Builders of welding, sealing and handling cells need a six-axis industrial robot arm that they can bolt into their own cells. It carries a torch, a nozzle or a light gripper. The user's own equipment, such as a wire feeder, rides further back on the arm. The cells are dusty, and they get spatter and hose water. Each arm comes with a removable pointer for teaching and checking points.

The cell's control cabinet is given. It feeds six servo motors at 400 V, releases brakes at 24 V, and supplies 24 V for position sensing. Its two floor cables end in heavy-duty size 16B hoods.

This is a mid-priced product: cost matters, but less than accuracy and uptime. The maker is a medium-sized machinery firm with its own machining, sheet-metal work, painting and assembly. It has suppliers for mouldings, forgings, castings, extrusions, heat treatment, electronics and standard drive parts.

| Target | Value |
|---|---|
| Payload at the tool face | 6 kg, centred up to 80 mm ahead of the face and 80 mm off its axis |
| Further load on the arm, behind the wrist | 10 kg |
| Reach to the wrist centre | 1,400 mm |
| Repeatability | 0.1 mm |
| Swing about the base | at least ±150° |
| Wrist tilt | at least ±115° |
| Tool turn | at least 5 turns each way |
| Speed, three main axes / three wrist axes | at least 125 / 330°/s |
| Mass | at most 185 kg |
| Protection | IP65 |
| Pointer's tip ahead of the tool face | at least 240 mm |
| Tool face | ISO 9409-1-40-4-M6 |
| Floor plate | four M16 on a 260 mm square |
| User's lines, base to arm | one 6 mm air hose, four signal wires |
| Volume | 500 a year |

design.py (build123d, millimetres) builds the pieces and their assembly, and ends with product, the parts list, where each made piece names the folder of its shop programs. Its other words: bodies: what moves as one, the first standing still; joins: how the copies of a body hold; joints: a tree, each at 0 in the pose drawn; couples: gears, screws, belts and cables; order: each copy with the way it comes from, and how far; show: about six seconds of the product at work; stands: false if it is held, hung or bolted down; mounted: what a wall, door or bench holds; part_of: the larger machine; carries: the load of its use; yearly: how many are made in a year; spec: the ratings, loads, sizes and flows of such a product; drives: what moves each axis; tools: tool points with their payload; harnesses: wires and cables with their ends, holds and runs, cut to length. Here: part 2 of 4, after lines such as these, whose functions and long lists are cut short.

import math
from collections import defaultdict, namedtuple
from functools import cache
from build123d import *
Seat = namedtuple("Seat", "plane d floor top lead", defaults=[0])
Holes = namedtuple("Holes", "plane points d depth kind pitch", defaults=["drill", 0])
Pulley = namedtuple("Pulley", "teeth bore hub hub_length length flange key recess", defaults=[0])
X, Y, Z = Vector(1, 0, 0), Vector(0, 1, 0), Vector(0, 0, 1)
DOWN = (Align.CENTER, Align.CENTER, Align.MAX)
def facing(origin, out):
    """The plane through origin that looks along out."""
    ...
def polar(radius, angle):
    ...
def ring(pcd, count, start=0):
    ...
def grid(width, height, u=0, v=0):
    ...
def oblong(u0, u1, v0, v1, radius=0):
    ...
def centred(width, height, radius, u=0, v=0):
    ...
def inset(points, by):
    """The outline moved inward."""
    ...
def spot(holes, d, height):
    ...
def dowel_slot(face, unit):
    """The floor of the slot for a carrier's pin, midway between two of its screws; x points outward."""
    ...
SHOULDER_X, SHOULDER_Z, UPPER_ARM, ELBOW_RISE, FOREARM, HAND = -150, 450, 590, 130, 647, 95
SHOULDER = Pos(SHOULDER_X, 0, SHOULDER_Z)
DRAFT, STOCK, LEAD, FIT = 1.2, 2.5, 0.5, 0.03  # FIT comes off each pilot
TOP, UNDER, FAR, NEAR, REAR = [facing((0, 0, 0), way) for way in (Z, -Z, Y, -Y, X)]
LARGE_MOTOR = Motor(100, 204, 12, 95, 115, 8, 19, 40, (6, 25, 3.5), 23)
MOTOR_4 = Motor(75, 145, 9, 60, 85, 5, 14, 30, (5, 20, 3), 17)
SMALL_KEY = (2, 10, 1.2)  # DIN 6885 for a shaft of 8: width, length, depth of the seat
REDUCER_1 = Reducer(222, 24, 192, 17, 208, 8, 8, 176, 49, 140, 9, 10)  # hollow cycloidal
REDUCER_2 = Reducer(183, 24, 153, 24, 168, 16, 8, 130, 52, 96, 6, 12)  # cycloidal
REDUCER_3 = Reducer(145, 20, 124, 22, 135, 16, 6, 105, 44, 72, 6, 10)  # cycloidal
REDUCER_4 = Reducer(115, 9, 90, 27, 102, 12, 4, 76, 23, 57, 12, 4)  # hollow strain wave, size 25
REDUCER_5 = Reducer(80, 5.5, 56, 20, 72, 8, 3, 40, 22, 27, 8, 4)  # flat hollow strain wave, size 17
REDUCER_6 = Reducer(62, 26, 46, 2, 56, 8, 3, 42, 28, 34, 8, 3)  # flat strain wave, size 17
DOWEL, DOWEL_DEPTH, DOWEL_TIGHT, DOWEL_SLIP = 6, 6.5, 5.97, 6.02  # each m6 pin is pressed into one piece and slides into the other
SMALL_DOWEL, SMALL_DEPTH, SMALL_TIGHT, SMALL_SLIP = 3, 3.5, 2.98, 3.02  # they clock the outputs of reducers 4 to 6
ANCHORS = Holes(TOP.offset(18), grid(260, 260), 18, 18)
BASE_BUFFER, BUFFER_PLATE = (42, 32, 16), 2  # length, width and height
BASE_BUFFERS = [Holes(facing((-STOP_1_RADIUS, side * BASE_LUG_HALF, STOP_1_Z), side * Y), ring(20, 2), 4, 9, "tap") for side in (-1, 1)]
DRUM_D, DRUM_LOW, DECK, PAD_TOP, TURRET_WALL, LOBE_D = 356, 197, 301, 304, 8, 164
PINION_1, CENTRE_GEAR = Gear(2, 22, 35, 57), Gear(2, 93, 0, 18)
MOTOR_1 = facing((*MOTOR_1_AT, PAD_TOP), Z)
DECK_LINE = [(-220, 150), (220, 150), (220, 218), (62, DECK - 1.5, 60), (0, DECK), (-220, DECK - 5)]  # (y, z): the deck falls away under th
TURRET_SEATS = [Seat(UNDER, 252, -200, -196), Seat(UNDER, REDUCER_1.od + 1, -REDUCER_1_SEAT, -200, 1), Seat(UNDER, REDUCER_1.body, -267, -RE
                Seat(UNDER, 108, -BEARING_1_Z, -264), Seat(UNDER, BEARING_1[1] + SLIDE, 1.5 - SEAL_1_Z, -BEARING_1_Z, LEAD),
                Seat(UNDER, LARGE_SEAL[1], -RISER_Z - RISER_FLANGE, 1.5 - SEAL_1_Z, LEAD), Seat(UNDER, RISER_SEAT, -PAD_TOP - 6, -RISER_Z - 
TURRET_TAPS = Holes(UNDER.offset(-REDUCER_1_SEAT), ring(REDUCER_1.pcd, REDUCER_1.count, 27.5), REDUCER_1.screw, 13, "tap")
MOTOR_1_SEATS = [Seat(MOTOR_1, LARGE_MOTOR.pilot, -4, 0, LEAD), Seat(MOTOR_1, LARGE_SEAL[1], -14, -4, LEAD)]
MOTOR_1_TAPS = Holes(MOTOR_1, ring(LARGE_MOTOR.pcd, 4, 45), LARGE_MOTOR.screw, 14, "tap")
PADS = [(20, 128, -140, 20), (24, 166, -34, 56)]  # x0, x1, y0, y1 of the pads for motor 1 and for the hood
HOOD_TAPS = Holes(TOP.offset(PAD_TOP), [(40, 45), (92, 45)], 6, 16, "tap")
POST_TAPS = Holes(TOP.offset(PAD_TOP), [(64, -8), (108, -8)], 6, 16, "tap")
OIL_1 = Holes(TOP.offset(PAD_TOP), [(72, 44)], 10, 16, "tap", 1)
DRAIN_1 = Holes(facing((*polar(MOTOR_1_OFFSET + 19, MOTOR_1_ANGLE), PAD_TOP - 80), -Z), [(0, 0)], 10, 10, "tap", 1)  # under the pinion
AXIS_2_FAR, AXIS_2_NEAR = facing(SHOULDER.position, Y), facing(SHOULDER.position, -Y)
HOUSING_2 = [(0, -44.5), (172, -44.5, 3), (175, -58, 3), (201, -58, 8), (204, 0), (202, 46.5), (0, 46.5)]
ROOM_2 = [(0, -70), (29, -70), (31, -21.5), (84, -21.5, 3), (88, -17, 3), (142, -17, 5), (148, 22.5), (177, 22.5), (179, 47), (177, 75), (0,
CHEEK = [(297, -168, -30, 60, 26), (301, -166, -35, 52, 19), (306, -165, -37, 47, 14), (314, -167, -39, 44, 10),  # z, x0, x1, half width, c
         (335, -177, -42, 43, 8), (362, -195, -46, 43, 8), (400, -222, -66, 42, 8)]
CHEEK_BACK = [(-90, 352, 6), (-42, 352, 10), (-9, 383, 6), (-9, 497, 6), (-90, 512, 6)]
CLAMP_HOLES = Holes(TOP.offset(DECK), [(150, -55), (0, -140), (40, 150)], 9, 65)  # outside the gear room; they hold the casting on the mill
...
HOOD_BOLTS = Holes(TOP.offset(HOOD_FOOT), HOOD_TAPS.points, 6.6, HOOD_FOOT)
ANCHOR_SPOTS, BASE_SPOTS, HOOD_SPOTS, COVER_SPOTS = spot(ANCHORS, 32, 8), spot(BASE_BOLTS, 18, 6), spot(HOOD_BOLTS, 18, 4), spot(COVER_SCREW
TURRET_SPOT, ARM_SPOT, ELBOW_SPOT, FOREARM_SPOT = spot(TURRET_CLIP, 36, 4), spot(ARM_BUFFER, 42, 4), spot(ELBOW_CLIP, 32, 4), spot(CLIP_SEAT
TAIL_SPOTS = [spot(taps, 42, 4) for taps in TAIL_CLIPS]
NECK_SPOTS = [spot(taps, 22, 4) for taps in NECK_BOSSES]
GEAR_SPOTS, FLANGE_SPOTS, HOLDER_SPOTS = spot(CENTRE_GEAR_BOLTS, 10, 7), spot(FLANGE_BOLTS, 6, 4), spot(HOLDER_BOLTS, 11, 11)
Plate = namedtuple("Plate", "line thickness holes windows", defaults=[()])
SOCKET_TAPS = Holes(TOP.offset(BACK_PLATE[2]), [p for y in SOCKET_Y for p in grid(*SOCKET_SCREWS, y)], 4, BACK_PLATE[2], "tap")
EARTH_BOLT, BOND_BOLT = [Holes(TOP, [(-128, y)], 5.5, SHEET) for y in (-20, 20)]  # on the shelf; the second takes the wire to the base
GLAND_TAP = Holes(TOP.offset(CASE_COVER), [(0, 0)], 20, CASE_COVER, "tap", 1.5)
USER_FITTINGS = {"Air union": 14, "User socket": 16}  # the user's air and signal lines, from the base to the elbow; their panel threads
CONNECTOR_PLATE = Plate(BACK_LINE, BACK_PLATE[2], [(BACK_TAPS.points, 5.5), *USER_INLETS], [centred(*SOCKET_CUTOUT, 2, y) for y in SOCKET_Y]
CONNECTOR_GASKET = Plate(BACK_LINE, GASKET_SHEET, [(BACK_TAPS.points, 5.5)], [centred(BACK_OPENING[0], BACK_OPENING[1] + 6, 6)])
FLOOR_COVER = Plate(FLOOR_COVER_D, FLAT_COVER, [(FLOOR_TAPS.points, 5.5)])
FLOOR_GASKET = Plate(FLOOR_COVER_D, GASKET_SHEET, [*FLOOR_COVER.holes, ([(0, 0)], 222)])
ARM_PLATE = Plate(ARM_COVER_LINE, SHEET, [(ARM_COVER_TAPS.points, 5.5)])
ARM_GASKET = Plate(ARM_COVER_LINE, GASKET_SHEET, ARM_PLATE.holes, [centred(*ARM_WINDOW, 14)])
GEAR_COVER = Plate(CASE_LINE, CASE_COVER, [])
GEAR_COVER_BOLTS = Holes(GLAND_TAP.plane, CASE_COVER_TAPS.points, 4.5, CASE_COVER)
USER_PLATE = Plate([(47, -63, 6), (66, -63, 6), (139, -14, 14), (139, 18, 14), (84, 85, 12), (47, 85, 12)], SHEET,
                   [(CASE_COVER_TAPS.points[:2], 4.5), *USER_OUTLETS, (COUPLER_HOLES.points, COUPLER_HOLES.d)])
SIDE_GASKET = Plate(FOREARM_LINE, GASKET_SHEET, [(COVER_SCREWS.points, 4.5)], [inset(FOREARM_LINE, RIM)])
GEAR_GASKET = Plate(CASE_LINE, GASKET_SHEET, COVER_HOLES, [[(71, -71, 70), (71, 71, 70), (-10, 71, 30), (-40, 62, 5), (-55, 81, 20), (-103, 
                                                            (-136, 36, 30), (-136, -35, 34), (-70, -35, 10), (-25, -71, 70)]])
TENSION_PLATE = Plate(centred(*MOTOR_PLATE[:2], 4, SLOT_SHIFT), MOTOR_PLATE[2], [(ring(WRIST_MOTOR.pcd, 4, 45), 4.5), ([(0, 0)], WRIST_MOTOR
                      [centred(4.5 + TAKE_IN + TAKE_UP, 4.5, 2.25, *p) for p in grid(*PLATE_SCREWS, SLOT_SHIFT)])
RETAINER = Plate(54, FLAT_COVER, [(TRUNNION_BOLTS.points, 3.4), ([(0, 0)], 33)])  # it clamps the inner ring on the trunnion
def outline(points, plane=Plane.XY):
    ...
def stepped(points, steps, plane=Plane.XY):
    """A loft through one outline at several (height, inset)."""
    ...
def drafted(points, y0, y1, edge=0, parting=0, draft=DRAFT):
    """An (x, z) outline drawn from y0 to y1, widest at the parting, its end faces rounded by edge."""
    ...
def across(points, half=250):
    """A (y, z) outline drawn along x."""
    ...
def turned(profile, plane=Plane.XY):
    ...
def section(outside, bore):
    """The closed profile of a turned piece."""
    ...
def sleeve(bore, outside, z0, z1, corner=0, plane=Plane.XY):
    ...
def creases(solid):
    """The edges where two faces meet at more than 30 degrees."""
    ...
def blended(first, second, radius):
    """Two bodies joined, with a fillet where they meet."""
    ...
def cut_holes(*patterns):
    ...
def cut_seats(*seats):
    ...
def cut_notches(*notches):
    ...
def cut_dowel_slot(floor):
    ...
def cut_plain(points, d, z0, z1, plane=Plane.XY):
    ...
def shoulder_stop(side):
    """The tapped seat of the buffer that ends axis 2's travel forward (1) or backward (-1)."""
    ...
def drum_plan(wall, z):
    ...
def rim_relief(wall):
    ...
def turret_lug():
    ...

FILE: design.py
@cache
def turret_casting():
    with BuildPart() as drum:
        extrude(drum_plan(0, DRUM_LOW), amount=PAD_TOP - DRUM_LOW)
        add(across(DECK_LINE), mode=Mode.INTERSECT)
        add(rim_relief(0), mode=Mode.INTERSECT)
        fillet([e for e in creases(drum.part) if e.center().Z > DRUM_LOW + 1], 10)
    with BuildPart() as bead:
        extrude(drum_plan(-2.5, DRUM_LOW), amount=20)
        fillet(creases(bead.part), 2)
    cheek = [outline([(x0, 0, 200), (x0 + 2, -half, r), (x1 - 2, -half, r), (x1, 0, 200), (x1 - 2, half, r), (x0 + 2, half, r)], Plane.XY.offset(z)) for z, x0, x1, half, r in CHEEK]
    with BuildPart() as casting:
        add([drum.part, bead.part])
        add(blended(turned(HOUSING_2, AXIS_2_FAR), drafted(CHEEK_BACK, -HOOD_HALF, HOOD_HALF, 4), 5))
        loft(cheek, ruled=True)
        for side in (-1, 1):
            add(drafted(CHEEK_POCKET, *sorted((6 * side, 46 * side)), 3, 46 * side, 2), mode=Mode.SUBTRACT)
        for side, depth in ((1, 36), (-1, 30)):
            block = [shoulder_stop(side).plane.from_local_coords((0, v, h)) for v, h in grid(36, depth, 0, 1.3 - depth / 2)]
            add(drafted([(p.X, p.Z, 6) for p in block], 0, STOP_2_Y + 17, 3))
        add([drafted(oblong(x0, x1, DECK - 12, PAD_TOP + 5), y0, y1) for x0, x1, y0, y1 in PADS])
        add([turret_lug(), drafted(EYE_BOSS, -56, 12), drafted(MARK_BOSS, -12, 42)])
        add(drafted(CLIP_RIB, 0, TURRET_CLIP.plane.origin.Y + STOCK))
    return casting.part


@cache
def turret_cores():
    with BuildPart() as underside:
        extrude(drum_plan(TURRET_WALL, DRUM_LOW - 45), amount=PAD_TOP - DRUM_LOW + 45)
        add(across([(-220, DRUM_LOW - 35), (0, DRUM_LOW - 43), (220, DRUM_LOW - 35)] + inset(DECK_LINE, TURRET_WALL + 1)[2:]), mode=Mode.INTERSECT)
        add(rim_relief(TURRET_WALL), mode=Mode.INTERSECT)
        fillet([e for e in creases(underside.part) if e.center().Z > DRUM_LOW + 1], 4)
        for y in (-TURRET_LUG_HALF, TURRET_LUG_HALF - LUG_RIB):
            extrude(outline(oblong(98, DRUM_D / 2, y, y + LUG_RIB), Plane.XY.offset(LUG_HIGH)), amount=DECK - DRUM_LOW, mode=Mode.SUBTRACT)
        add(turned([(187, DRUM_LOW), (242, DRUM_LOW), (242, 226, 6), (226, 238, 6), (226, 246, 6), (208, 262, 6), (208, DECK), (187, DECK)]), mode=Mode.SUBTRACT)  # ring of the reducer
        add(turned([(58, 266), (98, 266), (100, DECK), (58, DECK)]), mode=Mode.SUBTRACT)  # boss of bearing and seal
        add(turned([(0, -80), (76, -80, 8), (78, -22, 4), (132, -22, 4), (136, 0), (0, 0)], MOTOR_1) - sleeve(0, 187, DRUM_LOW, 282), mode=Mode.SUBTRACT)  # boss of the pinion
        add([Pos(*point) * turned([(0, 279), (16, 279, 4), (20, DECK), (0, DECK)]) for point in HOOD_TAPS.points + POST_TAPS.points], mode=Mode.SUBTRACT)  # keep these threads blind
        add(turned([(0, 280), (58, 280), (58, 322), (55, 330), (55, 525), (0, 530)]))  # way of the riser tube
    pinion = turned([(0, -72), (58, -72, 5), (60, -11.5), (66, -11.5), (66, 1), (0, 1)], MOTOR_1)
    return [underside.part + pinion, turned(ROOM_2, AXIS_2_FAR)]


def make_turret():
    with BuildPart() as turret:
        add(turret_casting())
        add(turret_cores(), mode=Mode.SUBTRACT)
        extrude(outline(oblong(15, 190, -160, 70), Plane.XY.offset(PAD_TOP)), amount=6, mode=Mode.SUBTRACT)
        cut_seats(*TURRET_SEATS, *MOTOR_1_SEATS, *SHOULDER_SEATS, *MOTOR_2_SEATS)
        split(bisect_by=EYE_TAP.plane, keep=Keep.BOTTOM)
        split(bisect_by=Plane.XY.offset(LUG_LOW))
        cut_holes(TURRET_SPOT)
        cut_holes(CLAMP_HOLES, DRAIN_1, TURRET_TAPS, MOTOR_1_TAPS, HOOD_TAPS, POST_TAPS, OIL_1, SHOULDER_TAPS, MOTOR_2_TAPS, OIL_2, EYE_TAP, TURRET_CLIP, shoulder_stop(1), shoulder_stop(-1))
        cut_notches(*TURRET_NOTCHES)
    return turret.part


def arm_hub(z, unit, seat, skirt, recess, web):
    """What is machined at one end of the upper arm: inner seats, spot faces for the screw heads, screw holes and dowel slot."""
    inner, outer, face = facing((0, 0, z), -Y), facing((0, 0, z), Y), seat + unit.out_z
    seats = [Seat(inner, skirt + 4, -ARM_FACE, 3 - ARM_FACE), Seat(inner, unit.od + 2, 3 - face, -ARM_FACE, LEAD), Seat(inner, unit.out_d, -face, 3 - face, LEAD)]
    bolts = Holes(inner.offset(-face), ring(unit.out_pcd, unit.out_count), unit.out_screw + 1, web)
    return seats, spot(bolts._replace(plane=outer.offset(face + web)), 2 * unit.out_screw + 2, 4), bolts, dowel_slot(bolts.plane, unit)


@cache
def arm_casting():
    body = (drafted(ARM_SIDE, 60, 260, parting=ARM_PARTING) & across(ARM_FRONT)).solid()
    pockets = list(ARM_POCKETS)
    for z0, z1, low, high in RIB_FIELDS:
        field = [(-low, z0), (low, z0), (high, z1), (-high, z1)]
        pockets += [inset([(*p, 7.5) for p in (field[k - 1], field[k], (0, (z0 + z1) / 2))], RIB / 2 - 1) for k in range(4)]
    with BuildPart() as casting:
        add(body.fillet(6, creases(body)))
        for z, _, _, skirt, _, _ in ARM_HUBS:
            add(turned([(0, ARM_FACE - STOCK), (skirt, ARM_FACE - STOCK), (skirt + 3, ARM_PARTING), (skirt - 30, ARM_PARTING + 5), (0, ARM_PARTING + 5)], facing((0, 0, z), Y)))
            add(drafted(centred(skirt + 6, ARM_PAD, 3, 0, z), ARM_PARTING - 24, ARM_PARTING + 6, parting=ARM_PARTING))
        add([drafted(pocket, 75, RIB_FLOOR, 2, 75, 2) for pocket in pockets], mode=Mode.SUBTRACT)
        add(drafted(oblong(-ARM_LUG_HALF - 1, ARM_LUG_HALF + 1, 96, 143, 5), ARM_FACE + 1, ARM_PARTING, 2, ARM_PARTING))  # stop lug of axis 2
        for line, angle, face in HUB_BOSSES:
            add(Pos(0, 0, UPPER_ARM) * Rot(0, angle, 0) * drafted(line, face, ARM_PARTING + 5, 2, ARM_PARTING))
        add(stepped(oblong(-ARM_COVER[0] / 2, ARM_COVER[0] / 2, -ARM_COVER[1] / 2, ARM_COVER[1] / 2, 20), [(-6, -2), (STOCK, 0)], ARM_OUTSIDE))
        add(drafted(oblong(-12, 12, ARM_GATE - STOCK, -90), ARM_PARTING - 10, ARM_PARTING + 10, parting=ARM_PARTING))
    return casting.part


@cache
def arm_cores():
    room = (drafted(inset(ARM_SIDE, ARM_WALL), 60, 260, parting=ARM_PARTING) & across(ARM_ROOM)).solid()
    (width, length), middle = ARM_WINDOW, ARM_OUTSIDE.origin.Z
    cores = [room.fillet(5, creases(room)) + drafted(oblong(-width / 2, width / 2, middle - length / 2, middle + length / 2, 14), 200, 280, parting=200)]
    for z, unit, seat, _, recess, web in ARM_HUBS:
        face, bore, half = seat + unit.out_z, unit.od - 3, recess / 2
        inner = turned([(0, 20), (bore - 2, 20), (bore, 43), (bore - 2, face - 5.5), (44, face - 5.5), (44, face + web + 5), (0, face + web + 5)], facing((0, 0, z), Y))
        top = [(half, 74, 46), (-half, 74, 46)] if z == 0 else [(half, z + half, half), (-half, z + half, half)]  # flat where the cable gland sits
        cores.append(inner + drafted([(-half, z - half, half), (half, z - half, half), *top], face + web + STOCK, 256 if z == 0 else 175, 3, ARM_PARTING))
    return cores


def make_upper_arm():
    with BuildPart() as arm:
        add(arm_casting())
        add(arm_cores(), mode=Mode.SUBTRACT)
        extrude(outline(grid(ARM_COVER[0] + 10, ARM_COVER[1] + 10), ARM_OUTSIDE), amount=5, mode=Mode.SUBTRACT)
        split(bisect_by=Plane.XY.offset(ARM_GATE))
        for hub in ARM_HUBS:
            seats, heads, bolts, slot = arm_hub(*hub)
            cut_seats(*seats)
            cut_holes(heads)
            cut_holes(bolts)
            cut_dowel_slot(slot)
        for plane, flat in GLAND_FLATS:
            extrude(outline(flat, plane), amount=72, dir=Y, mode=Mode.SUBTRACT)
        cut_holes(ARM_SPOT)
        cut_holes(ARM_BUFFER, ARM_EARTH, ARM_COVER_TAPS, *ARM_GLANDS)
        cut_notches(*ARM_NOTCHES)
    return arm.part


@cache
def elbow_casting():
    neck = turned([(0, -52), (104, -52), (NECK_D, -40, 10), (NECK_D, STOCK), (0, 5)], AXIS_4_FRONT)
    post = turned([(0, -50), (32, -50), (22, STOCK), (0, STOCK)], ELBOW_CLIP.plane)  # carries the cable clip
    with BuildPart() as casting:
        add(blended(turned(HOUSING_3, FAR), drafted(centred(LARGE_MOTOR.side + 4, LARGE_MOTOR.side + 4, 16), -MOTOR_3_Y - STOCK, 0), 3))
        add(drafted(ELBOW_WEB, -20, 40, 3))
        add(blended(blended(drafted(ELBOW_BOX, -ELBOW_HALF, ELBOW_HALF, 5), neck, 5), post, 5))
        add([drafted(horn, 0, 42) for horn in ELBOW_HORNS])
        add(drafted(HORN_WEB, -4, HORN_WEB_Y))
        add([turned([(0, -18), (20, -18), (18, STOCK), (0, STOCK)], taps.plane) for taps in NECK_BOSSES])
    return casting.part


@cache
def elbow_cores():
    tunnel = turned([(0, -215), (60, -210), (64, -50), (85, -44), (85, 28), (0, 34)], AXIS_4_FRONT)
    boss = turned([(0, -19), (14, -19, 3), (18, 0), (0, 0)], TAIL_CLIPS[1].plane)
    return [turned(ROOM_3, FAR), tunnel + drafted(oblong(2, 112, 84, 192, 10), 8 - ELBOW_HALF, ELBOW_HALF - 14, 6) - boss]


def make_elbow_housing():
    with BuildPart() as housing:
        add(elbow_casting())
        add(elbow_cores(), mode=Mode.SUBTRACT)
        split(bisect_by=GEAR_CASE, keep=Keep.BOTTOM)
        split(bisect_by=LOAD_TAPS.plane, keep=Keep.BOTTOM)
        cut_seats(*ELBOW_SEATS, *MOTOR_3_SEATS, *NECK_SEATS)
        cut_holes(ELBOW_SPOT, *TAIL_SPOTS, *NECK_SPOTS)
        cut_holes(ELBOW_TAPS, MOTOR_3_TAPS, NECK_TAPS, CASE_TAPS, CASE_DOWELS, ELBOW_CLIP, LOAD_TAPS, *OIL_3, *TAIL_CLIPS, *NECK_BOSSES)
        cut_notches(*ELBOW_NOTCHES)
    return housing.part


@cache
def gear_case_casting():
    with BuildPart() as casting:
        add(stepped(CASE_LINE, [(-STOCK, -1.3), (CASE_DEPTH + STOCK, 0)]))
        for s in CASE_POCKETS:
            add(turned([(0, s.floor + STOCK), (s.d - 8, s.floor + STOCK, 3), (s.d - 4, s.top + 3), (0, s.top + 3)], s.plane), mode=Mode.SUBTRACT)
        add([turned([(0, -3), (s.d - 7, -3), (s.d - 5, 15), (0, 15)], s.plane) for s in CASE_SEATS], mode=Mode.SUBTRACT)
    return casting.part


def case_holes():
    floor = TOP.offset(CASE_FLOOR)
    return Holes(floor, CASE_TAPS.points, 6.6, CASE_FLOOR), CASE_DOWELS._replace(plane=floor, d=DOWEL_SLIP, depth=CASE_FLOOR + 1)


def make_gear_case():
    with BuildPart() as case:
        add(gear_case_casting())
        split(bisect_by=Plane.XY)
        split(bisect_by=Plane.XY.offset(CASE_DEPTH), keep=Keep.BOTTOM)
        cut_seats(*CASE_POCKETS, *CASE_SEATS, MOTOR_4_SEAT)
        cut_holes(*case_holes(), CASE_COVER_TAPS, MOTOR_4_TAPS, ROLLER_TAP)
    return case.part

@cache
def forearm_casting():
    face = FOREARM_HALF + STOCK
    with BuildPart() as casting:
        add(blended(drafted(inset(FOREARM_LINE, -1), -face, face), turned(COLLAR, REAR), 3))
        for side in (-1, 1):
            add(drafted(inset(FOREARM_LINE, RIM + 2), *sorted((side * (BAY_FLOOR + 2), side * face)), 2, side * face, 3), mode=Mode.SUBTRACT)
    return casting.part


@cache
def forearm_cores():
    windows = [(0, CLIP_WINDOW, 0, 66), (BELT_SPAN[5], PLUG_WINDOW, 0, 66), (BELT_SPAN[6], PLUG_WINDOW, -66, 0)] + [(x, MOTOR_WINDOW, -66, 66) for x in BELT_SPAN.values()]
    with BuildPart() as room:
        add(drafted(oblong(THROAT + 12, 522, 5.5 - FOREARM_TOP, FOREARM_TOP - 5.5, 10), -FORK_HALF, FORK_HALF, 4))
        add(turned([(0, 505), (70, 505), (70, 600), (0, 604)], REAR))
        for x, (x0, x1, height), y0, y1 in windows:
            add(drafted(oblong(x + x0, x + x1, -height / 2, height / 2, 7), y0, y1))
        add(turned([(0, -4), (26, -4), (20, STOCK), (0, STOCK)], CLIP_SEAT.plane), mode=Mode.SUBTRACT)
    fork = drafted(oblong(-76, THROAT + 1, -76, 76, 8), -FORK_HALF, FORK_HALF, 4) + turned([(0, -66), (48, -66), (52, 0), (48, 66), (0, 66)], FAR)
    return [room.part, fork]


def make_forearm():
    with BuildPart() as forearm:
        add(forearm_casting())
        add(forearm_cores(), mode=Mode.SUBTRACT)
        for side in (FAR, NEAR):
            extrude(outline(inset(FOREARM_LINE, -3), side.offset(FOREARM_HALF)), amount=4, mode=Mode.SUBTRACT)
            extrude(outline(inset(FOREARM_LINE, RIM), side.offset(BAY_FLOOR)), amount=12, mode=Mode.SUBTRACT)
        cut_seats(*FORK_SEATS, *COLLAR_SEATS, *COLLAR_POCKETS)
        cut_holes(FOREARM_SPOT)
        cut_holes(*SIDE_TAPS, FORK_TAPS, *PLATE_TAPS.values(), STOP_PIN, COLLAR_BOLTS, COLLAR_DOWEL, FOREARM_CLIP, FOREARM_EARTH)
        cut_notches(FOREARM_NOTCH)
    return forearm.part


@cache
def cover_casting():
    with BuildPart() as casting:
        add(stepped(FOREARM_LINE, COVER_OUTSIDE))
        fillet(casting.edges().group_by(Axis.Z)[-1], 10)
    return casting.part


def cover_cores():
    return [stepped(FOREARM_LINE, COVER_INSIDE)]


def make_forearm_cover():
    with BuildPart() as cover:
        add(cover_casting())
        add(cover_cores(), mode=Mode.SUBTRACT)
        split(bisect_by=Plane.XY)
        cut_holes(COVER_SPOTS)
        cut_holes(COVER_SCREWS)
    return cover.part


@cache
def wrist_casting():
    end = WRIST_HALF + STOCK
    barrel = turned([(0, -end), (WRIST_D, -end), (WRIST_D + 1.6, 0), (WRIST_D, end), (52, end), (50, 26), (0, 26)], FAR)
    return barrel + (turned([(0, 5), (NOSE_D, 5), (NOSE_D, NOSE + 2), (0, NOSE + 4.5)], UNDER) - sleeve(0, 60, -end, end, plane=FAR))


@cache
def wrist_cores():
    return [turned([(0, -13), (30, -13, 3), (31, 0), (28, 66), (0, 66)], NEAR)]


def make_wrist_body():
    with BuildPart() as body:
        add(wrist_casting())
        add(wrist_cores(), mode=Mode.SUBTRACT)
        cut_seats(*WRIST_FAR_SEATS, *WRIST_NEAR_SEATS, TIP_SEAT, *NOSE_SEATS)
        cut_holes(WRIST_BOLTS, WRIST_DOWEL, TRUNNION_TAPS, NOSE_TAPS)
        cut_notches(NOSE_NOTCH)
    return body.part


@cache
def hood_casting():
    shell = drafted([(u, v or -4, *r) for u, v, *r in HOOD_LINE], -HOOD_HALF, HOOD_HALF)
    back = [e for face in shell.faces().filter_by(Plane.XZ) for e in face.edges() if e.center().X > 10 and e.center().Z > 10]
    with BuildPart() as casting:
        add(shell.fillet(12, back))
        add([drafted(oblong(x - 11, x + 11, -3.5, HOOD_FOOT + 3, 3), HOOD_HALF - 2, y + 10) for x, y in HOOD_TAPS.points])
    return casting.part


@cache
def hood_cores():
    core = drafted(HOOD_ROOM, HOOD_WALL - HOOD_HALF, HOOD_HALF - HOOD_WALL, 7)
    for x0, x1, height, side in HOOD_ARCHES:
        core += drafted(oblong(x0, x1, -22, height, 14), *sorted((0, 45 * side)))
    return [core]


def make_cable_hood():
    with BuildPart() as hood:
        add(hood_casting())
        add(hood_cores(), mode=Mode.SUBTRACT)
        split(bisect_by=Plane.XY)
        cut_holes(HOOD_SPOTS)
        cut_holes(HOOD_BOLTS)
    return hood.part


# ---- Turned pieces and gears
def tooth_line(gear):
    """Involute teeth, 20 degrees, one of them on +x; each flank has 0.02 modules of backlash."""
    pitch = gear.module * gear.teeth / 2
    base, root, tip = pitch * math.cos(math.radians(20)), pitch - 1.25 * gear.module, pitch + gear.module + 0.02

    def half(radius):
        roll = math.acos(min(base / radius, 1))
        return math.degrees((math.pi / 2 - 0.04) / gear.teeth + math.tan(math.radians(20)) - math.radians(20) - math.tan(roll) + roll)

    edges = []
    for k in range(gear.teeth):
        rise, fall, following = [[Vector(*polar(r, 360 * n / gear.teeth + side * half(r))) for r in (root, pitch, tip)] for n, side in ((k, -1), (k, 1), (k + 1, -1))]
        edges += [Edge.make_three_point_arc(*rise), Edge.make_line(rise[2], fall[2]), Edge.make_three_point_arc(*fall[::-1]), Edge.make_line(fall[0], following[0])]
    return Wire(edges)


def cut_teeth(gear):
    gaps = Face(Wire.make_circle(gear.module * gear.teeth), [tooth_line(gear)])
    extrude(Pos(0, 0, gear.start) * gaps, amount=gear.end - gear.start, dir=Z, mode=Mode.SUBTRACT)


def keyway_reach(shaft, key):
    """From the axis to the floor of a hub's keyway, DIN 6885."""
    return shaft / 2 - key[2] + key[0] + 0.3


def cut_keyway(shaft, key, z0, z1):
    extrude(outline(oblong(0, keyway_reach(shaft, key), -key[0] / 2, key[0] / 2), Plane.XY.offset(z0)), amount=z1 - z0, mode=Mode.SUBTRACT)


def key_seat(shaft, key, z):
    return Plane((shaft / 2 - key[2], 0, z), x_dir=Z, z_dir=X)


def cut_key_seat(shaft, key, z):
    extrude(outline(centred(key[1], key[0], key[0] / 2), key_seat(shaft, key, z)), amount=key[0], mode=Mode.SUBTRACT)


def make_axis_1_pinion():
    with BuildPart() as pinion:
        add(turned(section(*PINION_1_BLANK)))
        cut_teeth(PINION_1)
        cut_keyway(LARGE_MOTOR.shaft, LARGE_MOTOR.key, 0, PINION_1.end)
    return pinion.part


def make_centre_gear():
    with BuildPart() as gear:
        add(turned(section(*CENTRE_GEAR_BLANK)))
        cut_holes(CENTRE_GEAR_BOLTS)
        cut_holes(GEAR_SPOTS)
        cut_teeth(CENTRE_GEAR)
    return gear.part


def make_axis_1_guard_tube():
    with BuildPart() as tube:
        add(turned(section(*GUARD_1)))
        add(sleeve(GUARD_GROOVE[0], GUARD_PILOT, *GUARD_GROOVE[1:]), mode=Mode.SUBTRACT)
        cut_holes(GUARD_1_BOLTS)
    return tube.part


def make_riser_tube():
    with BuildPart() as tube:
        add(turned(section(*RISER)))
    return tube.part


def make_axis_4_hollow_shaft():
    with BuildPart() as shaft:
        add(turned(section(*SHAFT_4)))
        cut_holes(SHAFT_4_BOLTS)
        cut_key_seat(BEARING_4[0], SHAFT_4_KEY, SHAFT_4_KEY_Z)
    return shaft.part


def make_axis_4_guard_tube():
    with BuildPart() as tube:
        add(turned(section(*GUARD_4)))
    return tube.part


def make_tube_bush():
    with BuildPart() as bush:
        add(turned(section(*TUBE_BUSH)))
    return bush.part


def make_forearm_flange():
    with BuildPart() as flange:
        add(turned(section(*FOREARM_FLANGE)))
        cut_holes(OUTPUT_BOLTS, OUTPUT_DOWEL, COLLAR_TAPS, COLLAR_PIN)
        cut_notches(COLLAR_NOTCH)
    return flange.part


def make_bearing_cap():
    with BuildPart() as cap:
        add(turned(section(*BEARING_CAP)))
        cut_holes(CAP_BOLTS)
    return cap.part


def make_axis_5_input_shaft():
    with BuildPart() as shaft:
        add(turned(section(*INPUT_SHAFT)))
        cut_holes(PULLEY_TAP)
        cut_key_seat(INPUT_D, INPUT_KEY, INPUT_KEY_Y)
        cut_key_seat(JOURNAL_6, SMALL_KEY, PULLEY_KEY_Y)
    return shaft.part


def make_trunnion():
    with BuildPart() as trunnion:
        add(turned(section(*TRUNNION)))
        cut_holes(TRUNNION_BOLTS)
    return trunnion.part


def make_cross_shaft():
    with BuildPart() as shaft:
        add(turned(section(*CROSS_SHAFT)))
        cut_holes(GEAR_TAP, PULLEY_TAP)
        cut_key_seat(JOURNAL_6, SMALL_KEY, MITRE_KEY)
        cut_key_seat(JOURNAL_6, SMALL_KEY, PULLEY_KEY_Y)
    return shaft.part


def make_nose_shaft():
    with BuildPart() as shaft:
        add(turned(section(*NOSE_SHAFT)))
        cut_holes(GEAR_TAP)
        cut_key_seat(JOURNAL_6, SMALL_KEY, MITRE_KEY)
        cut_key_seat(SHAFT_D, SMALL_KEY, NOSE_KEY_Z)
    return shaft.part


def make_tool_flange():
    with BuildPart() as flange:
        add(turned(section(*TOOL_FLANGE)))
        cut_holes(TOOL_TAPS, TOOL_DOWEL, FLANGE_BOLTS, FLANGE_DOWEL)
        cut_holes(FLANGE_SPOTS)
        cut_notches(FLANGE_NOTCH)
    return flange.part


def make_stylus_holder():
    with BuildPart() as holder:
        add(turned(section(*HOLDER)))
        cut_holes(HOLDER_BOLTS, HOLDER_DOWEL)
        cut_holes(HOLDER_SPOTS)
    return holder.part


def make_stylus_cone():
    with BuildPart() as cone:
        add(turned(section(*STYLUS_CONE)))
        cut_holes(CONE_TAP)
    return cone.part


def make_stylus_rod():
    with BuildPart() as rod:
        add(turned(section(*STYLUS_ROD)))
        cut_holes(ROD_TAP)
    return rod.part


def make_stylus_tip():
    with BuildPart() as tip:
        add(turned(section(*STYLUS_TIP)))
    return tip.part


# ---- Sheet pieces
def flat_piece(plate):
    with BuildPart() as piece:
        with BuildSketch():
            if isinstance(plate.line, list):
                add(outline(plate.line))
            else:
                Circle(plate.line / 2)
            for points, d in plate.holes:
                with Locations(*points):
                    Circle(d / 2, mode=Mode.SUBTRACT)
            for window in plate.windows:
                add(outline(window), mode=Mode.SUBTRACT)
        extrude(amount=plate.thickness)
    return piece.part


def make_connector_plate():
    with BuildPart() as plate:
        add(flat_piece(CONNECTOR_PLATE))
        cut_holes(SOCKET_TAPS, SHELF_TAPS)
    return plate.part


def make_user_plate():
    return flat_piece(USER_PLATE)


def make_gear_cover():
    with BuildPart() as cover:
        add(flat_piece(GEAR_COVER))
        cut_holes(GLAND_TAP, GEAR_COVER_BOLTS)
    return cover.part


def make_connector_gasket():
    return flat_piece(CONNECTOR_GASKET)


def make_floor_cover():
    return flat_piece(FLOOR_COVER)


def make_floor_gasket():
    return flat_piece(FLOOR_GASKET)


def make_arm_cover():
    return flat_piece(ARM_PLATE)


def make_arm_gasket():
    return flat_piece(ARM_GASKET)


def make_gear_gasket():
    return flat_piece(GEAR_GASKET)


def make_forearm_gasket():
    return flat_piece(SIDE_GASKET)


def make_tension_plate():
    return flat_piece(TENSION_PLATE)


def make_bearing_retainer():
    return flat_piece(RETAINER)


def make_board_shelf():
    side = [(-SHELF_LENGTH, 0), (-SHELF_LENGTH, -SHEET), (-SHEET, -SHEET, SHEET_BEND), (-SHEET, -SHELF_LEG), (0, -SHELF_LEG), (0, 0, SHEET_BEND + SHEET)]
    with BuildPart() as shelf:
        extrude(outline(side, Plane.XZ), amount=SHELF_WIDTH / 2, both=True)
        cut_holes(SHELF_CLIP, SHELF_STANDOFFS, SHELF_BOLTS, EARTH_BOLT, BOND_BOLT)
    return shelf.part


def make_cable_post():
    (x0, x1), back, knee = POST_WIDTH, POST_Y + SHEET, POST_HEAD[0][1]
    side = [(POST_FOOT, 0), (back, 0, SHEET_BEND + SHEET), (back, knee), (POST_Y, knee), (POST_Y, SHEET, SHEET_BEND), (POST_FOOT, SHEET)]
    with BuildPart() as post:
        extrude(outline(side, Plane.YZ.offset(x0)), amount=x1 - x0, dir=X)
        extrude(outline(POST_HEAD, POST_CLIPS.plane), amount=SHEET, dir=Y)
        cut_holes(POST_BOLTS, POST_CLIPS)
    return post.part


def make_encoder_board():
    return flat_piece(Plate(grid(*BOARD[:2]), BOARD[2], [(grid(*BOARD_SCREWS), 3.2)]))


# ---- Bought motors: the flange's face is z = 0, the shaft points up, the sockets lie on +y (on the wrist motors, on +x)
END_THREAD = {19: (6, 17), 14: (5, 17), 8: (3, 8)}  # DIN 332 centre threads, and their depths
PLUGS = {23: (26, 62), 17: (21, 50)}  # across and length of the round plugs
SMALL_SOCKETS = {"power": (17, 9, -24), "encoder": (8, -11, -50)}  # thread, y and z of the wrist motors' sealed sockets
SHAFT_SHOULDER = 3


def motor_zones(m):
    """Where the stator, the brake and the encoder end."""
    return -round(0.6 * m.length), -round(0.84 * m.length), -m.length


def motor_sockets(m):
    """The mouths of the power and the encoder socket."""
    if m.plug:
        return [facing((side * 0.7 * m.plug, m.side / 2 + 0.75 * m.plug, motor_zones(m)[1] + m.plug + 11), Z) for side in (1, -1)]
    return [facing((m.side / 2 + 14, y, z), X) for _, y, z in SMALL_SOCKETS.values()]


def motor_key_z(m):
    return m.reach - 3 - m.key[1] / 2


def ribbed_square(side):
    corner = [(0.5, 0.27), (0.455, 0.27), (0.455, 0.325), (0.37, 0.325), (0.325, 0.37), (0.325, 0.455), (0.27, 0.455), (0.27, 0.5)]
    return [tuple(Vector(u * side, v * side).rotate(Axis.Z, turn))[:2] for turn in (0, 90, 180, 270) for u, v in corner]


def make_motor_stator(m):
    back = motor_zones(m)[0]
    with BuildPart() as stator:
        extrude(outline(centred(m.side, m.side, 0.07 * m.side)), amount=-m.flange)
        extrude(outline(ribbed_square(m.side - 1), Plane.XY.offset(-m.flange)), amount=back + m.flange)
        add(sleeve(0, m.pilot - FIT, -1, 2.5, -0.4))
        cut_plain(ring(m.pcd, 4, 45), m.screw * (1.12 if m.plug else 1), -m.flange, 0)
        cut_plain([(0, 0)], m.shaft + 3.1, back, 3)
        cut_plain([(0, 0)], m.side / 2 + 1, back + 7.9, -m.flange - 7.9)
        if not m.plug:
            extrude(outline(oblong(-19, 19, back + 2, -12, 3), REAR.offset(m.side / 2 + 3)), amount=-8)
            add([sleeve(0, d, -11, 0, -0.5, mouth) for (d, *_), mouth in zip(SMALL_SOCKETS.values(), motor_sockets(m))])
    return stator.part


def make_motor_brake(m):
    front, back, _ = motor_zones(m)
    with BuildPart() as brake:
        extrude(outline(ribbed_square(m.side), Plane.XY.offset(front)), amount=back - front)
        cut_plain([(0, 0)], m.shaft + 3.1, back, front)
        cut_plain([(0, 0)], 0.66 * m.side + 1, front - 10.2, front - 5.8)
        for mouth in motor_sockets(m) if m.plug else []:
            extrude(outline(oblong(-m.plug / 2 - 2, m.plug / 2 + 2, -m.plug, m.plug / 2 + 2, 5), mouth.offset(-10)), amount=-m.plug)
            add(sleeve(0, m.plug, -10, 0, plane=mouth))
    return brake.part


def make_motor_encoder(m):
    _, front, back = motor_zones(m)
    with BuildPart() as cap:
        with BuildSketch(Plane.XY.offset(front)):
            RegularPolygon(m.side / 2, 8, major_radius=False, rotation=22.5)
            fillet(vertices(), m.side / 6)
        extrude(amount=back - front)
        chamfer(cap.edges().group_by(Axis.Z)[0], m.side / 50)
        add(sleeve(0, m.side / 6, back - m.side / 50, back))
        cut_plain(ring(0.84 * m.side, 4, 45), m.side / 14, back, back + 3)
        cut_plain([(0, 0)], m.side / 2, front - 10, front)
    return cap.part


def make_motor_rotor(m):
    (stator, brake, _), (thread, depth) = motor_zones(m), END_THREAD[m.shaft]
    journal, magnets, disc, code = m.shaft + 3, m.side / 2, 0.66 * m.side, 0.4 * m.side
    with BuildPart() as rotor:
        add([sleeve(0, journal, brake - 4, SHAFT_SHOULDER), sleeve(0, m.shaft - FIT / 2, 0, m.reach, -0.5), sleeve(0, magnets, stator + 8, -m.flange - 8),
             sleeve(0, disc, stator - 10, stator - 6), sleeve(0, code, brake - 6, brake - 4)])
        cut_key_seat(m.shaft, m.key, motor_key_z(m))
        cut_plain([(0, 0)], thread, m.reach - depth, m.reach)
    return rotor.part


def make_round_plug(size):
    d, length = PLUGS[size]
    with BuildPart() as plug:
        add(turned([(size, -9), (d, -9, -0.5), (d, 10, -0.5), (d - 3, 10), (d - 3, length - 18), (d - 1, length - 18), (d - 1, length - 6), (d - 9, length), (0, length), (0, 0), (size, 0)]))
    return plug.part


# ---- Bought reducers: the flange seats on z = 0 and the output looks up; each is a closed unit with the sizes of its class, without teeth and rollers
O_RINGS = {unit: round(unit.body - 2 * GROOVE_DEPTH) for unit in (REDUCER_1, REDUCER_2, REDUCER_3)}  # on the case's pilot, they close the gear room
O_RING_CORD, O_RING_Z = 2, -6
OUTPUT_DOWELS = {REDUCER_4: OUTPUT_DOWEL.points[0], REDUCER_5: WRIST_DOWEL.points[0], REDUCER_6: polar(REDUCER_6.out_pcd / 2, 180 + NOSE_TURN)}  # seen from behind


def output_start(unit):
    return 2 - unit.depth if unit in O_RINGS else unit.out_z - 15


def carrier_dowel(unit):
    return Holes(TOP.offset(unit.out_z), [polar(unit.out_pcd / 2, 180 / unit.out_count)], DOWEL_TIGHT, DOWEL_DEPTH)


def output_profile(unit, play):
    """The output's outside, with the ridge of its main bearing."""
    d, low, ridge = unit.out_d - FIT + play, output_start(unit) - play, unit.out_z - (20 if unit in O_RINGS else 9)
    return [(0, low), (d, low), (d, ridge - 3), (d + 6, ridge), (d, ridge + 3), (d, unit.out_z, -0.3), (0, unit.out_z)]


def make_reducer_case(unit):
    with BuildPart() as case:
        if unit == REDUCER_5:
            add([sleeve(0, unit.od, -unit.flange, 0, -0.3), sleeve(0, unit.body - FIT, -1, unit.depth, -0.5)])
            cut_seats(Seat(UNDER, CAP_PILOT, OUTER_BEARING_Y - BAY_FLOOR, unit.flange, 0.3))
        else:
            add([sleeve(0, unit.od - FIT, 0, unit.flange, -0.3), sleeve(0, unit.body - FIT, -unit.depth, unit.out_z - (5 if unit in O_RINGS else 3), -0.5)])
        cut_plain(ring(unit.pcd, unit.count), 1.12 * unit.screw, -unit.flange, unit.flange)
        add(turned(output_profile(unit, 0.1)), mode=Mode.SUBTRACT)
        bore = unit.out_d - 8 if unit in O_RINGS else {REDUCER_4: 35.1, REDUCER_5: CAP_LIP, REDUCER_6: 18.1}[unit]
        cut_plain([(0, 0)], bore, -unit.depth, output_start(unit))
        if unit in O_RINGS:
            add(sleeve(O_RINGS[unit], unit.body, O_RING_Z - GROOVE / 2, O_RING_Z + GROOVE / 2), mode=Mode.SUBTRACT)
        else:
            cut_plain([(0, 0)], unit.out_d - 1.9, output_start(unit) - 9.1, output_start(unit) - 0.9)
    return case.part


def make_reducer_output(unit):
    with BuildPart() as output:
        add(turned(output_profile(unit, 0)))
        cut_plain(ring(unit.out_pcd, unit.out_count), unit.out_screw, unit.out_z - 1.5 * unit.out_screw - 2.5, unit.out_z)
        if unit in O_RINGS:
            cut_plain(carrier_dowel(unit).points, DOWEL_TIGHT, unit.out_z - DOWEL_DEPTH, unit.out_z)
        else:
            cut_plain([OUTPUT_DOWELS[unit]], SMALL_SLIP, 0, SMALL_DEPTH, UNDER.offset(-unit.out_z))
        if unit == REDUCER_1:
            cut_plain([(0, 0)], GUARD_PILOT, -unit.depth, unit.out_z)
            cut_plain([(0, 0)], 76.1, -unit.depth, 0.1)
            cut_plain(GUARD_1_BOLTS.points, 4, unit.out_z - 8.5, unit.out_z)
        elif unit in O_RINGS:
            add(turned([(0, -30), (31, -30), (31, -17), (20.1, -17), (20.1, 18), (0, 18)]), mode=Mode.SUBTRACT)
        elif unit == REDUCER_4:
            cut_plain([(0, 0)], 35.1, 0, unit.out_z)
        else:
            cut_plain([(0, 0)], 16.1, 0, unit.out_z if unit == REDUCER_5 else output_start(unit) + 4)
    return output.part


def make_reducer_input(unit):
    generator = output_start(unit) - 9
    with BuildPart() as shaft:
        if unit == REDUCER_1:
            add([sleeve(53, 76, -22, 0), sleeve(53, 104 - FIT, -29, -21, -0.5)])
            cut_plain(CENTRE_GEAR_BOLTS.points, 5, -29, -21)
        elif unit in O_RINGS:  # the input gear, from the motor's flange
            add(turned([(19, SHAFT_SHOULDER), (30, SHAFT_SHOULDER), (30, 44, -2), (17, 44), (17, 56), (20, 58), (20, 70, -0.5), (6.6, 70), (6.6, 41), (19, 41)]))
            cut_keyway(LARGE_MOTOR.shaft, LARGE_MOTOR.key, 0, 41)
        else:
            add([sleeve(0, unit.out_d - 2, generator, generator + 8), sleeve(0, 16, generator, generator + 12.5)])
        if unit == REDUCER_4:
            add([sleeve(0, 35, -28, unit.out_z - 1), sleeve(0, 50 - FIT, -33, -27.5, -0.3)])
            cut_plain([(0, 0)], 29, -33, unit.out_z)
            cut_plain(SHAFT_4_BOLTS.points, 3, -33, -27.5)
        elif unit == REDUCER_5:
            cut_plain([(0, 0)], 10, generator, unit.out_z)
            cut_keyway(INPUT_D, INPUT_KEY, generator, unit.out_z)
        elif unit == REDUCER_6:
            add(sleeve(0, 18, -unit.depth, generator))
            cut_plain([(0, 0)], 8, -unit.depth, 12)
            cut_keyway(SHAFT_D, SMALL_KEY, -unit.depth, 12)
    return shaft.part

# ---- Bought transmission parts
WRIST_PULLEY = Pulley(30, 8, 20, 10.5, 23.2, 32, SMALL_KEY, 3.7)  # HTD 3M; the end screw lies in its recess
DRIVEN_PULLEY = WRIST_PULLEY._replace(hub=12, hub_length=3, length=15.7)
MOTOR_PULLEY = Pulley(30, MOTOR_4.shaft, 26, 14.5, 34, 32, MOTOR_4.key)  # it passes the motor's pilot bore
SHAFT_PULLEY = Pulley(60, BEARING_4[0], 40, 6, 24, 0, SHAFT_4_KEY)  # without flanges, so the belt slides on
PULLEY_FLANGE, PULLEY_RECESS = 1.2, 14
BELT_BACK, BELT_LAND, BELT_TOOTH = 0.8, -0.38, -0.68  # from the pitch line
V_RING = 6  # fitted width


def pitch_radius(pulley):
    return pulley.teeth * BELT_PITCH / math.tau


# A belt's wheels, anticlockwise, as (centre, pitch radius); a roller on its back has a radius under 0.
WHEELS = {k: [(Vector(x, 0), pitch_radius(WRIST_PULLEY)) for x in (span, 0)] for k, span in BELT_SPAN.items()}
WHEELS[4] = [(Vector(), pitch_radius(SHAFT_PULLEY)), (Vector(ROLLER_AT), -ROLLER[1] / 2 - BELT_BACK), (MOTOR_4_AXIS.origin, pitch_radius(MOTOR_PULLEY))]


def belt_line(k, outward=0):
    spans = []
    for (a, ra), (b, rb) in zip(WHEELS[k], WHEELS[k][1:] + WHEELS[k][:1]):
        out = (b - a).normalized().rotate(Axis.Z, -math.degrees(math.acos((ra - rb) / (b - a).length)))
        spans.append(Edge.make_line(a + out * (ra + outward), b + out * (rb + outward)))
    return Wire([edge for n, span in enumerate(spans) for edge in (Edge.make_tangent_arc(spans[n - 1] @ 1, spans[n - 1] % 1, span @ 0), span)])


@cache
def belt_teeth(k):
    """The middle of each tooth, from the one on +x of the first wheel."""
    line, (centre, radius) = belt_line(k), WHEELS[k][0]
    count, first = round(line.length / BELT_PITCH), line.param_at_point(centre + X * radius)
    return [line @ t + (line % t).cross(Z) * BELT_TOOTH for t in [(first + n / count) % 1 for n in range(count)]]


def make_pulley(size):
    with BuildPart() as pulley:
        with BuildSketch(Plane.XY.offset(size.hub_length)):
            Circle(pitch_radius(size) + BELT_LAND)
            with PolarLocations(pitch_radius(size) + BELT_TOOTH, size.teeth):
                Circle(0.98, mode=Mode.SUBTRACT)
        extrude(amount=size.length - size.hub_length)
        add([sleeve(0, min(size.bore + 5, size.hub), 0, 1), sleeve(0, size.hub, 1, size.hub_length)])
        if size.flange:
            add([sleeve(0, size.flange, z, z + PULLEY_FLANGE) for z in (size.hub_length, size.length - PULLEY_FLANGE)])
        cut_plain([(0, 0)], size.bore, 0, size.length)
        cut_keyway(size.bore, size.key, 0, size.length)
        if size.recess:
            cut_plain([(0, 0)], PULLEY_RECESS, size.length - size.recess, size.length)
    return pulley.part


def make_belt(k, width):
    with BuildPart() as belt:
        with BuildSketch():
            add(Face(belt_line(k, BELT_BACK), [belt_line(k, BELT_LAND)]))
            with Locations(*belt_teeth(k)):
                Circle(0.85)
        extrude(amount=width / 2, both=True)
    return belt.part


def roller_race(play):
    """The hub's outside, with the ridge of its ball bearing."""
    d, middle = ROLLER[0] + play, BELT_4_Z - CASE_FLOOR
    return turned([(0, 0), (d, 0), (d, middle - 2), (d + 4, middle), (d, middle + 2), (d, ROLLER_HUB - 5), (0, ROLLER_HUB - 5)])


def make_roller_hub():
    with BuildPart() as hub:
        add(roller_race(0))
        hexagon(17, ROLLER_HUB - 5, ROLLER_HUB)
        cut_plain([(ROLLER_THROW, 0)], 5.3, 0, ROLLER_HUB)
    return hub.part


def make_roller_shell():
    low = BELT_4_Z - CASE_FLOOR - ROLLER[2] / 2
    with BuildPart() as shell:
        add(sleeve(0, ROLLER[1], low, low + ROLLER[2], -0.5))
        add(roller_race(0.1), mode=Mode.SUBTRACT)
    return shell.part


def make_mitre_gear():
    heel = Plane((MITRE_TEETH / 2, 0, MITRE_TEETH / 2), x_dir=Y, z_dir=(-1, 0, -1))
    flank = [(1, -1.6), (0.7, 0), (0.28, 1)]
    tooth = [heel.from_local_coords(p) for p in flank + [(-u, v) for u, v in flank[::-1]]]
    with BuildPart() as gear:
        add(turned([(JOURNAL_6, MITRE_FRONT), (12.6, MITRE_FRONT), (18.4, 11), (16, 12.2), (16, MITRE_BACK - SHIM[2]), (JOURNAL_6, MITRE_BACK - SHIM[2])]))
        with PolarLocations(0, MITRE_TEETH):
            add(Solid.make_loft([Wire.make_polygon([p * share for p in tooth]) for share in (0.68, 0.99)], ruled=True))
        cut_keyway(JOURNAL_6, SMALL_KEY, 0, MITRE_BACK)
    return gear.part


def make_bearing_ring(size, outer):
    bore, outside, width = size
    land = bore + 0.32 * (outside - bore) + 0.1 * outer
    raceway = [(land, 0), (land, width / 2 - 1), (land - 2, width / 2), (land, width / 2 + 1), (land, width)]
    with BuildPart() as race:  # the outer ring carries the seals, and the balls as a ridge
        add(turned(raceway + ([(outside, width, -0.3), (outside, 0, -0.3)] if outer else [(bore, width), (bore, 0)])))
        if outer:
            add([sleeve(0, outside - 0.2 * (outside - bore), z - 0.3, z + 0.3) for z in (0, width)], mode=Mode.SUBTRACT)
    return race.part


def make_lip_seal(size):
    shaft, outside, width = size[0] - 0.4, size[1] + 0.2, size[2]  # lip and shell press
    with BuildPart() as seal:
        add(turned([(shaft + 3, 0), (outside, 0, -0.6), (outside, width, -0.6), (outside - 5, width), (outside - 5, 2), (shaft + 6, 2), (shaft + 6, width - 0.5),
                    (shaft + 3, width - 0.5), (shaft, 0.72 * width), (shaft, 0.62 * width), (shaft + 3, 2)]))
    return seal.part


def make_o_ring(bore):
    with BuildPart() as cord:
        Torus((bore + O_RING_CORD) / 2, O_RING_CORD / 2)
    return cord.part


def make_v_ring():
    shaft = GUARD_4[0][0][0] - 0.4  # stretched onto the tube; its lip presses on the gear cover
    with BuildPart() as seal:
        add(turned([(shaft, 0), (26, 0), (28, 3), (23, 3), (30, V_RING - 0.6), (29, V_RING + 0.3), (shaft, 3.6)]))
    return seal.part


def make_cable_boot():
    ribs = [point for z in (-10, -4) for point in ((RISER_BORE, z - 3), (RISER_BORE + 2 * BOOT_RIB, z - 0.5), (RISER_BORE + 2 * BOOT_RIB, z + 0.5), (RISER_BORE, z + 1))]
    with BuildPart() as boot:  # the tube squeezes its ribs and so closes it on the bundle; its two halves are drawn as one
        add(turned([(TRUNK_D, -BOOT_DEPTH, 2), (RISER_BORE, -BOOT_DEPTH), *ribs, (RISER_BORE, 0), (50, 0), (50, 3, -0.5), (TRUNK_D, 3, 2)]))
    return boot.part


def make_wave_washer():
    bore, outside, sheet, height = WAVE_WASHER
    rims = [Edge.make_spline([(*polar(d / 2, angle), (height - sheet) / 2 * (1 + math.cos(math.radians(3 * angle)))) for angle in range(0, 360, 10)], periodic=True)
            for d in (bore, outside)]
    with BuildPart() as washer:
        extrude(Face.make_surface_from_curves(*rims), amount=sheet, dir=Z)
    return washer.part


def make_key(key):
    with BuildPart() as bar:
        extrude(outline(centred(key[1], key[0], key[0] / 2)), amount=key[0])
    return bar.part


def make_lock_nut():
    with BuildPart() as nut:  # KM6
        add(sleeve(30, 45, 0, 7, -1))
        with PolarLocations(22.5, 4):
            Box(4, 5, 20, mode=Mode.SUBTRACT)
    return nut.part


# ---- Bought fasteners and fittings
CAP_HEADS = {3: (5.5, 2.5), 4: (7, 3), 5: (8.5, 4), 6: (10, 5), 8: (13, 6), 10: (16, 8), 12: (18, 10), 16: (24, 14)}  # ISO 4762: head, key
BUTTON_HEADS = {3: (5.7, 2), 4: (7.6, 2.5), 5: (9.5, 3)}  # ISO 7380
WASHERS = {10: (10.5, 20, 2), 12: (13, 24, 2.5)}  # ISO 7089
NUTS = {5: (8, 4.7, 6.2), 6: (10, 5.2, 7), 14: (17, 2.5, 2.5), 16: (19, 2.8, 2.8), 17: (20, 3, 3)}  # across flats, hexagon, height: ISO 7040, and panel nuts
END_WASHERS = {19: (6.4, 28, 3), 14: (5.3, 20, 2), 8: (3.2, 11, 1.5)}
GLANDS = {36: (41, 36, ARM_BUNDLE_D), 20: (25, 27, WRIST_BUNDLE_D)}  # across flats, height, bore as tightened
STANDOFFS = {3: (5.5, STANDOFF, 6, 7.5), 6: (10, CLIP_STANDOFF, 10, 12)}  # across flats, height, stud, depth of the thread
COUPLER_BACK, COUPLER_FRONT = 32, 17  # from its flange
SOCKET_HIGH, HOOD_HIGH, SOCKET_BODY = 29, 72, (43, 93)
LEVER_Y, LEVER_PIVOT, LEVER_CATCH, LEVER_SHEET = 30, 19, 38, 0.8
FITTING_BACK = 15  # how far the user's fittings reach behind their seat
HOOD_OUTLET = facing((0, -40, 50), Z.rotate(Axis.X, 65)).offset(46)  # the end of its M25 gland


def hexagon(flats, z0, z1, mode=Mode.ADD):
    extrude(outline(ring(flats / math.cos(math.pi / 6), 6), Plane.XY.offset(z0)), amount=z1 - z0, mode=mode)


def make_cap_screw(d, length):
    head, key = CAP_HEADS[d]
    with BuildPart() as screw:
        add(turned([(0, -length), (d, -length, -0.1 * d), (d, 0), (head, 0), (head, d, -0.1 * d), (0, d)]))
        hexagon(key, 0.45 * d, d, Mode.SUBTRACT)
    return screw.part


def make_anchor_screw():
    return make_cap_screw(16, ANCHORS.depth)  # drawn down to the floor plate that it goes into


def make_button_screw(d, length):
    head, key = BUTTON_HEADS[d]
    with BuildPart() as screw:
        add(turned([(0, -length), (d, -length, -0.1 * d), (d, 0), (head, 0), (head, 0.1 * d), (0.75 * head, 0.4 * d), (0.45 * head, 0.55 * d), (0, 0.55 * d)]))
        hexagon(key, 0.2 * d, d, Mode.SUBTRACT)
    return screw.part


def make_set_screw(d, length):
    with BuildPart() as screw:
        add(sleeve(0, d, -length, 0, -0.1 * d))
        hexagon(d / 2, -d / 2, 0, Mode.SUBTRACT)
    return screw.part


def make_dowel(d, length):
    with BuildPart() as pin:
        add(sleeve(0, d, 0, length, -0.1 * d))
    return pin.part


def make_washer(size):
    with BuildPart() as washer:
        add(sleeve(*size[:2], 0, size[2]))
    return washer.part


def make_nut(d):
    flats, body, height = NUTS[d]
    with BuildPart() as nut:
        hexagon(flats, 0, body)
        add(sleeve(0, 0.9 * flats, 0, height))
        cut_plain([(0, 0)], d, 0, height)
    return nut.part


def make_standoff(d):
    flats, height, stud, depth = STANDOFFS[d]
    with BuildPart() as standoff:
        hexagon(flats, 0, height)
        Cylinder(d / 2, stud, align=DOWN)
        cut_plain([(0, 0)], d, height - depth, height)
    return standoff.part


def make_eye_bolt():
    with BuildPart() as bolt:  # DIN 580 M10
        add(turned([(0, -17), (10, -17, -0.9), (10, 0), (25, 0), (25, 3.6), (6, 8), (0, 8)]))
        with Locations(Location((0, 0, 22.6), (90, 0, 0))):
            Torus(17.5, 5)
    return bolt.part


def make_base_buffer():
    with BuildPart() as buffer:
        extrude(outline(centred(*BASE_BUFFER[:2], 5)), amount=BASE_BUFFER[2])
        fillet(buffer.edges().group_by(Axis.Z)[-1], 2)
        cut_plain(BASE_BUFFERS[0].points, 4.5, 0, BUFFER_PLATE)
        cut_plain(BASE_BUFFERS[0].points, 7.5, BUFFER_PLATE, BASE_BUFFER[2])
    return buffer.part


def make_buffer(size):
    d, height, thread, stud = size
    with BuildPart() as buffer:
        add(turned([(0, -stud), (thread, -stud, -0.8), (thread, 0), (d, 0), (d, height, height / 4), (0, height)]))
    return buffer.part


def clip_eye(d):
    return facing((-d / 2 - CLIP_REACH, 0, d / 2 + CLIP_WALL), Y)


def make_clip(d):
    with BuildPart() as clip:
        extrude(outline([(clip_eye(d).origin.X, -7), (7, -7, 5), (7, 7, 5), (clip_eye(d).origin.X, 7)]), amount=CLIP_LEG)
        add(sleeve(0, d + 2 * CLIP_WALL - 0.2, -7, 7, plane=clip_eye(d)))
        cut_plain([(0, 0)], d, -8, 8, clip_eye(d))
        cut_plain([(0, 0)], 6.4, 0, CLIP_LEG)
    return clip.part


def make_gland(thread):
    flats, height, bore = GLANDS[thread]
    with BuildPart() as gland:
        add(turned([(0, -6), (thread, -6, -0.8), (thread, 2), (flats - 2, 2), (flats - 2, height, 5), (0, height)]))
        hexagon(flats, 0, 6)
        hexagon(flats, 11, 21)
        add(turned([(0, -6), (thread - 5, -6), (thread - 5, height - 12), (bore, height - 10), (bore, height), (0, height)]), mode=Mode.SUBTRACT)
    return gland.part


def make_air_union():
    with BuildPart() as union:
        add([sleeve(0, USER_FITTINGS["Air union"], -FITTING_BACK, 15, -0.6), sleeve(0, 11, 15, 18, -0.3)])
        hexagon(17, 0, 5)
        cut_plain([(0, 0)], 4, -FITTING_BACK, 18)
        cut_plain([(0, 0)], 6, 4, 18)
    return union.part


def make_user_socket():
    with BuildPart() as socket:  # M12, A-coded, IEC 61076-2-101
        add(sleeve(0, USER_FITTINGS["User socket"], -FITTING_BACK, 2, -0.6))
        hexagon(20, 0, 4)
        add(sleeve(8.4, 12, -5, 4), mode=Mode.SUBTRACT)
        cut_plain([(0, 0), *ring(5.5, 4, 45)], 1.2, -3, 4)
    return socket.part


def make_coupler():
    with BuildPart() as coupler:  # M17 x 1
        add(turned([(0, -COUPLER_FRONT), (17, -COUPLER_FRONT, -0.6), (17, 1), (19, 1), (19, COUPLER_BACK - 6), (12, COUPLER_BACK), (0, COUPLER_BACK)]))
        hexagon(22, 0, 4)
    return coupler.part


def lever_pins(d, z, proud):
    return [sleeve(0, d, -SOCKET_BODY[0] / 2 - proud, SOCKET_BODY[0] / 2 + proud, -0.3, facing((0, side * LEVER_Y, z), X)) for side in (1, -1)]


def make_locking_lever():
    inside, back = SOCKET_BODY[0] / 2 + 0.05, SOCKET_BODY[1] / 2 + 1
    with BuildPart() as lever:
        add(across([(24, 13, 3), (back, 13), (back, 28), (36, 44, 3), (24, 44, 3)], inside + LEVER_SHEET))
        Box(2 * inside, 2 * (back - LEVER_SHEET), 100, mode=Mode.SUBTRACT)
        add(lever_pins(5, LEVER_PIVOT, 3) + lever_pins(6.1, LEVER_CATCH, 3), mode=Mode.SUBTRACT)
    return lever.part


def make_base_socket():
    with BuildPart() as socket:
        extrude(outline(centred(SOCKET_BODY[0], 115, 4)), amount=4)
        extrude(outline(centred(*SOCKET_BODY, 6)), amount=SOCKET_HIGH)
        extrude(outline(centred(34, 80, 2)), amount=-8)
        add(lever_pins(5, LEVER_PIVOT, 2))
        extrude(outline(centred(34, 78, 2), Plane.XY.offset(SOCKET_HIGH)), amount=-12, mode=Mode.SUBTRACT)
        cut_plain(grid(*SOCKET_SCREWS), 4.5, 0, 4)
    return socket.part


def make_base_plug():
    with BuildPart() as hood:
        extrude(outline(centred(*SOCKET_BODY, 12)), amount=HOOD_HIGH)
        fillet(hood.edges().group_by(Axis.Z)[-1], 11)
        extrude(outline(centred(34, 78, 2)), amount=-11)
        add(lever_pins(6, LEVER_CATCH - SOCKET_HIGH, 0.8))
        add(turned([(0, -54), (32, -54), (32, -30), (27, -30), (27, 0, 5), (0, 0)], HOOD_OUTLET))
        for start, height in ((-30, 6), (-19, 10)):
            extrude(outline(ring(33.5, 6), HOOD_OUTLET.offset(start)), amount=height)
    return hood.part


# ---- Where each copy sits, which body carries it, and the order of assembly
# Screws are of grade 12.9 on the reducers and 8.8 elsewhere. Thread locker locks them and seals those in through holes, flanges without a gasket get
# liquid sealant, and the gear rooms are filled with grease (that of belt 4 stays dry); none of these is drawn or listed as a join
PLACES, BODIES, JOINS = defaultdict(list), defaultdict(list), []
HERE, RING_TAG = Location(), 0.8  # an earth wire's ring lies under its screw
END_HOLE = Holes(TOP, [(0, 0)], 0, 0)


def copy(name, body, place):
    PLACES[name].append(place)
    BODIES[body].append(f"{name}-{len(PLACES[name])}")
    return BODIES[body][-1]


def pressed(name, into):
    JOINS.append([name, into, "press"])
    return name


def put(copies, way, travel):
    return {"put": [copies] if isinstance(copies, str) else copies, "from": list(way), "travel": travel}


def group(name, steps, way, travel):
    return [{"group": name, "steps": steps}, put("@" + name, way, travel)]


def at(frame, plane, z=0, turn=0):
    return frame * plane.location * Pos(0, 0, z) * Rot(0, 0, turn)


def out_of(place):
    return Plane(place).z_dir


def fit(name, body, frame, holes, grip=0, behind=False, travel=0):
    """One copy in each hole, `grip` above its mouth; behind: it goes in from the far end."""
    turn = Pos(0, 0, -holes.depth - grip) * Rot(180, 0, 0) if behind else Pos(0, 0, grip)
    places = [at(frame, holes.plane) * Pos(*point) * turn for point in holes.points]
    length = int(name.split("x")[-1]) if "crew M" in name else 20
    return put([copy(name, body, place) for place in places], out_of(places[0]), travel or length + 2)


def arm_screws(name, hub, travel=0):
    d = hub[2].d - 1
    return [fit(f"Washer M{d}", "upper arm", SHOULDER, hub[2], behind=True), fit(name, "upper arm", SHOULDER, hub[2], WASHERS[d][2], True, travel)]


def user_fittings(body, frame, plate, holes):
    seats = [Holes(TOP.offset(plate.thickness), points, d, plate.thickness) for points, d in holes]
    return [step for (name, d), seat in zip(USER_FITTINGS.items(), seats) for step in (fit(name, body, frame, seat), fit(f"Panel nut M{d}", body, frame, seat, behind=True))]


def dowels(body, frame, holes, into):
    step = fit("Dowel", body, frame, holes, -DOWEL) if holes.d > SMALL_DOWEL else fit("Small dowel", body, frame, holes, -SMALL_DOWEL, travel=5)
    JOINS.extend([name, into, "press"] for name in step["put"])
    return step
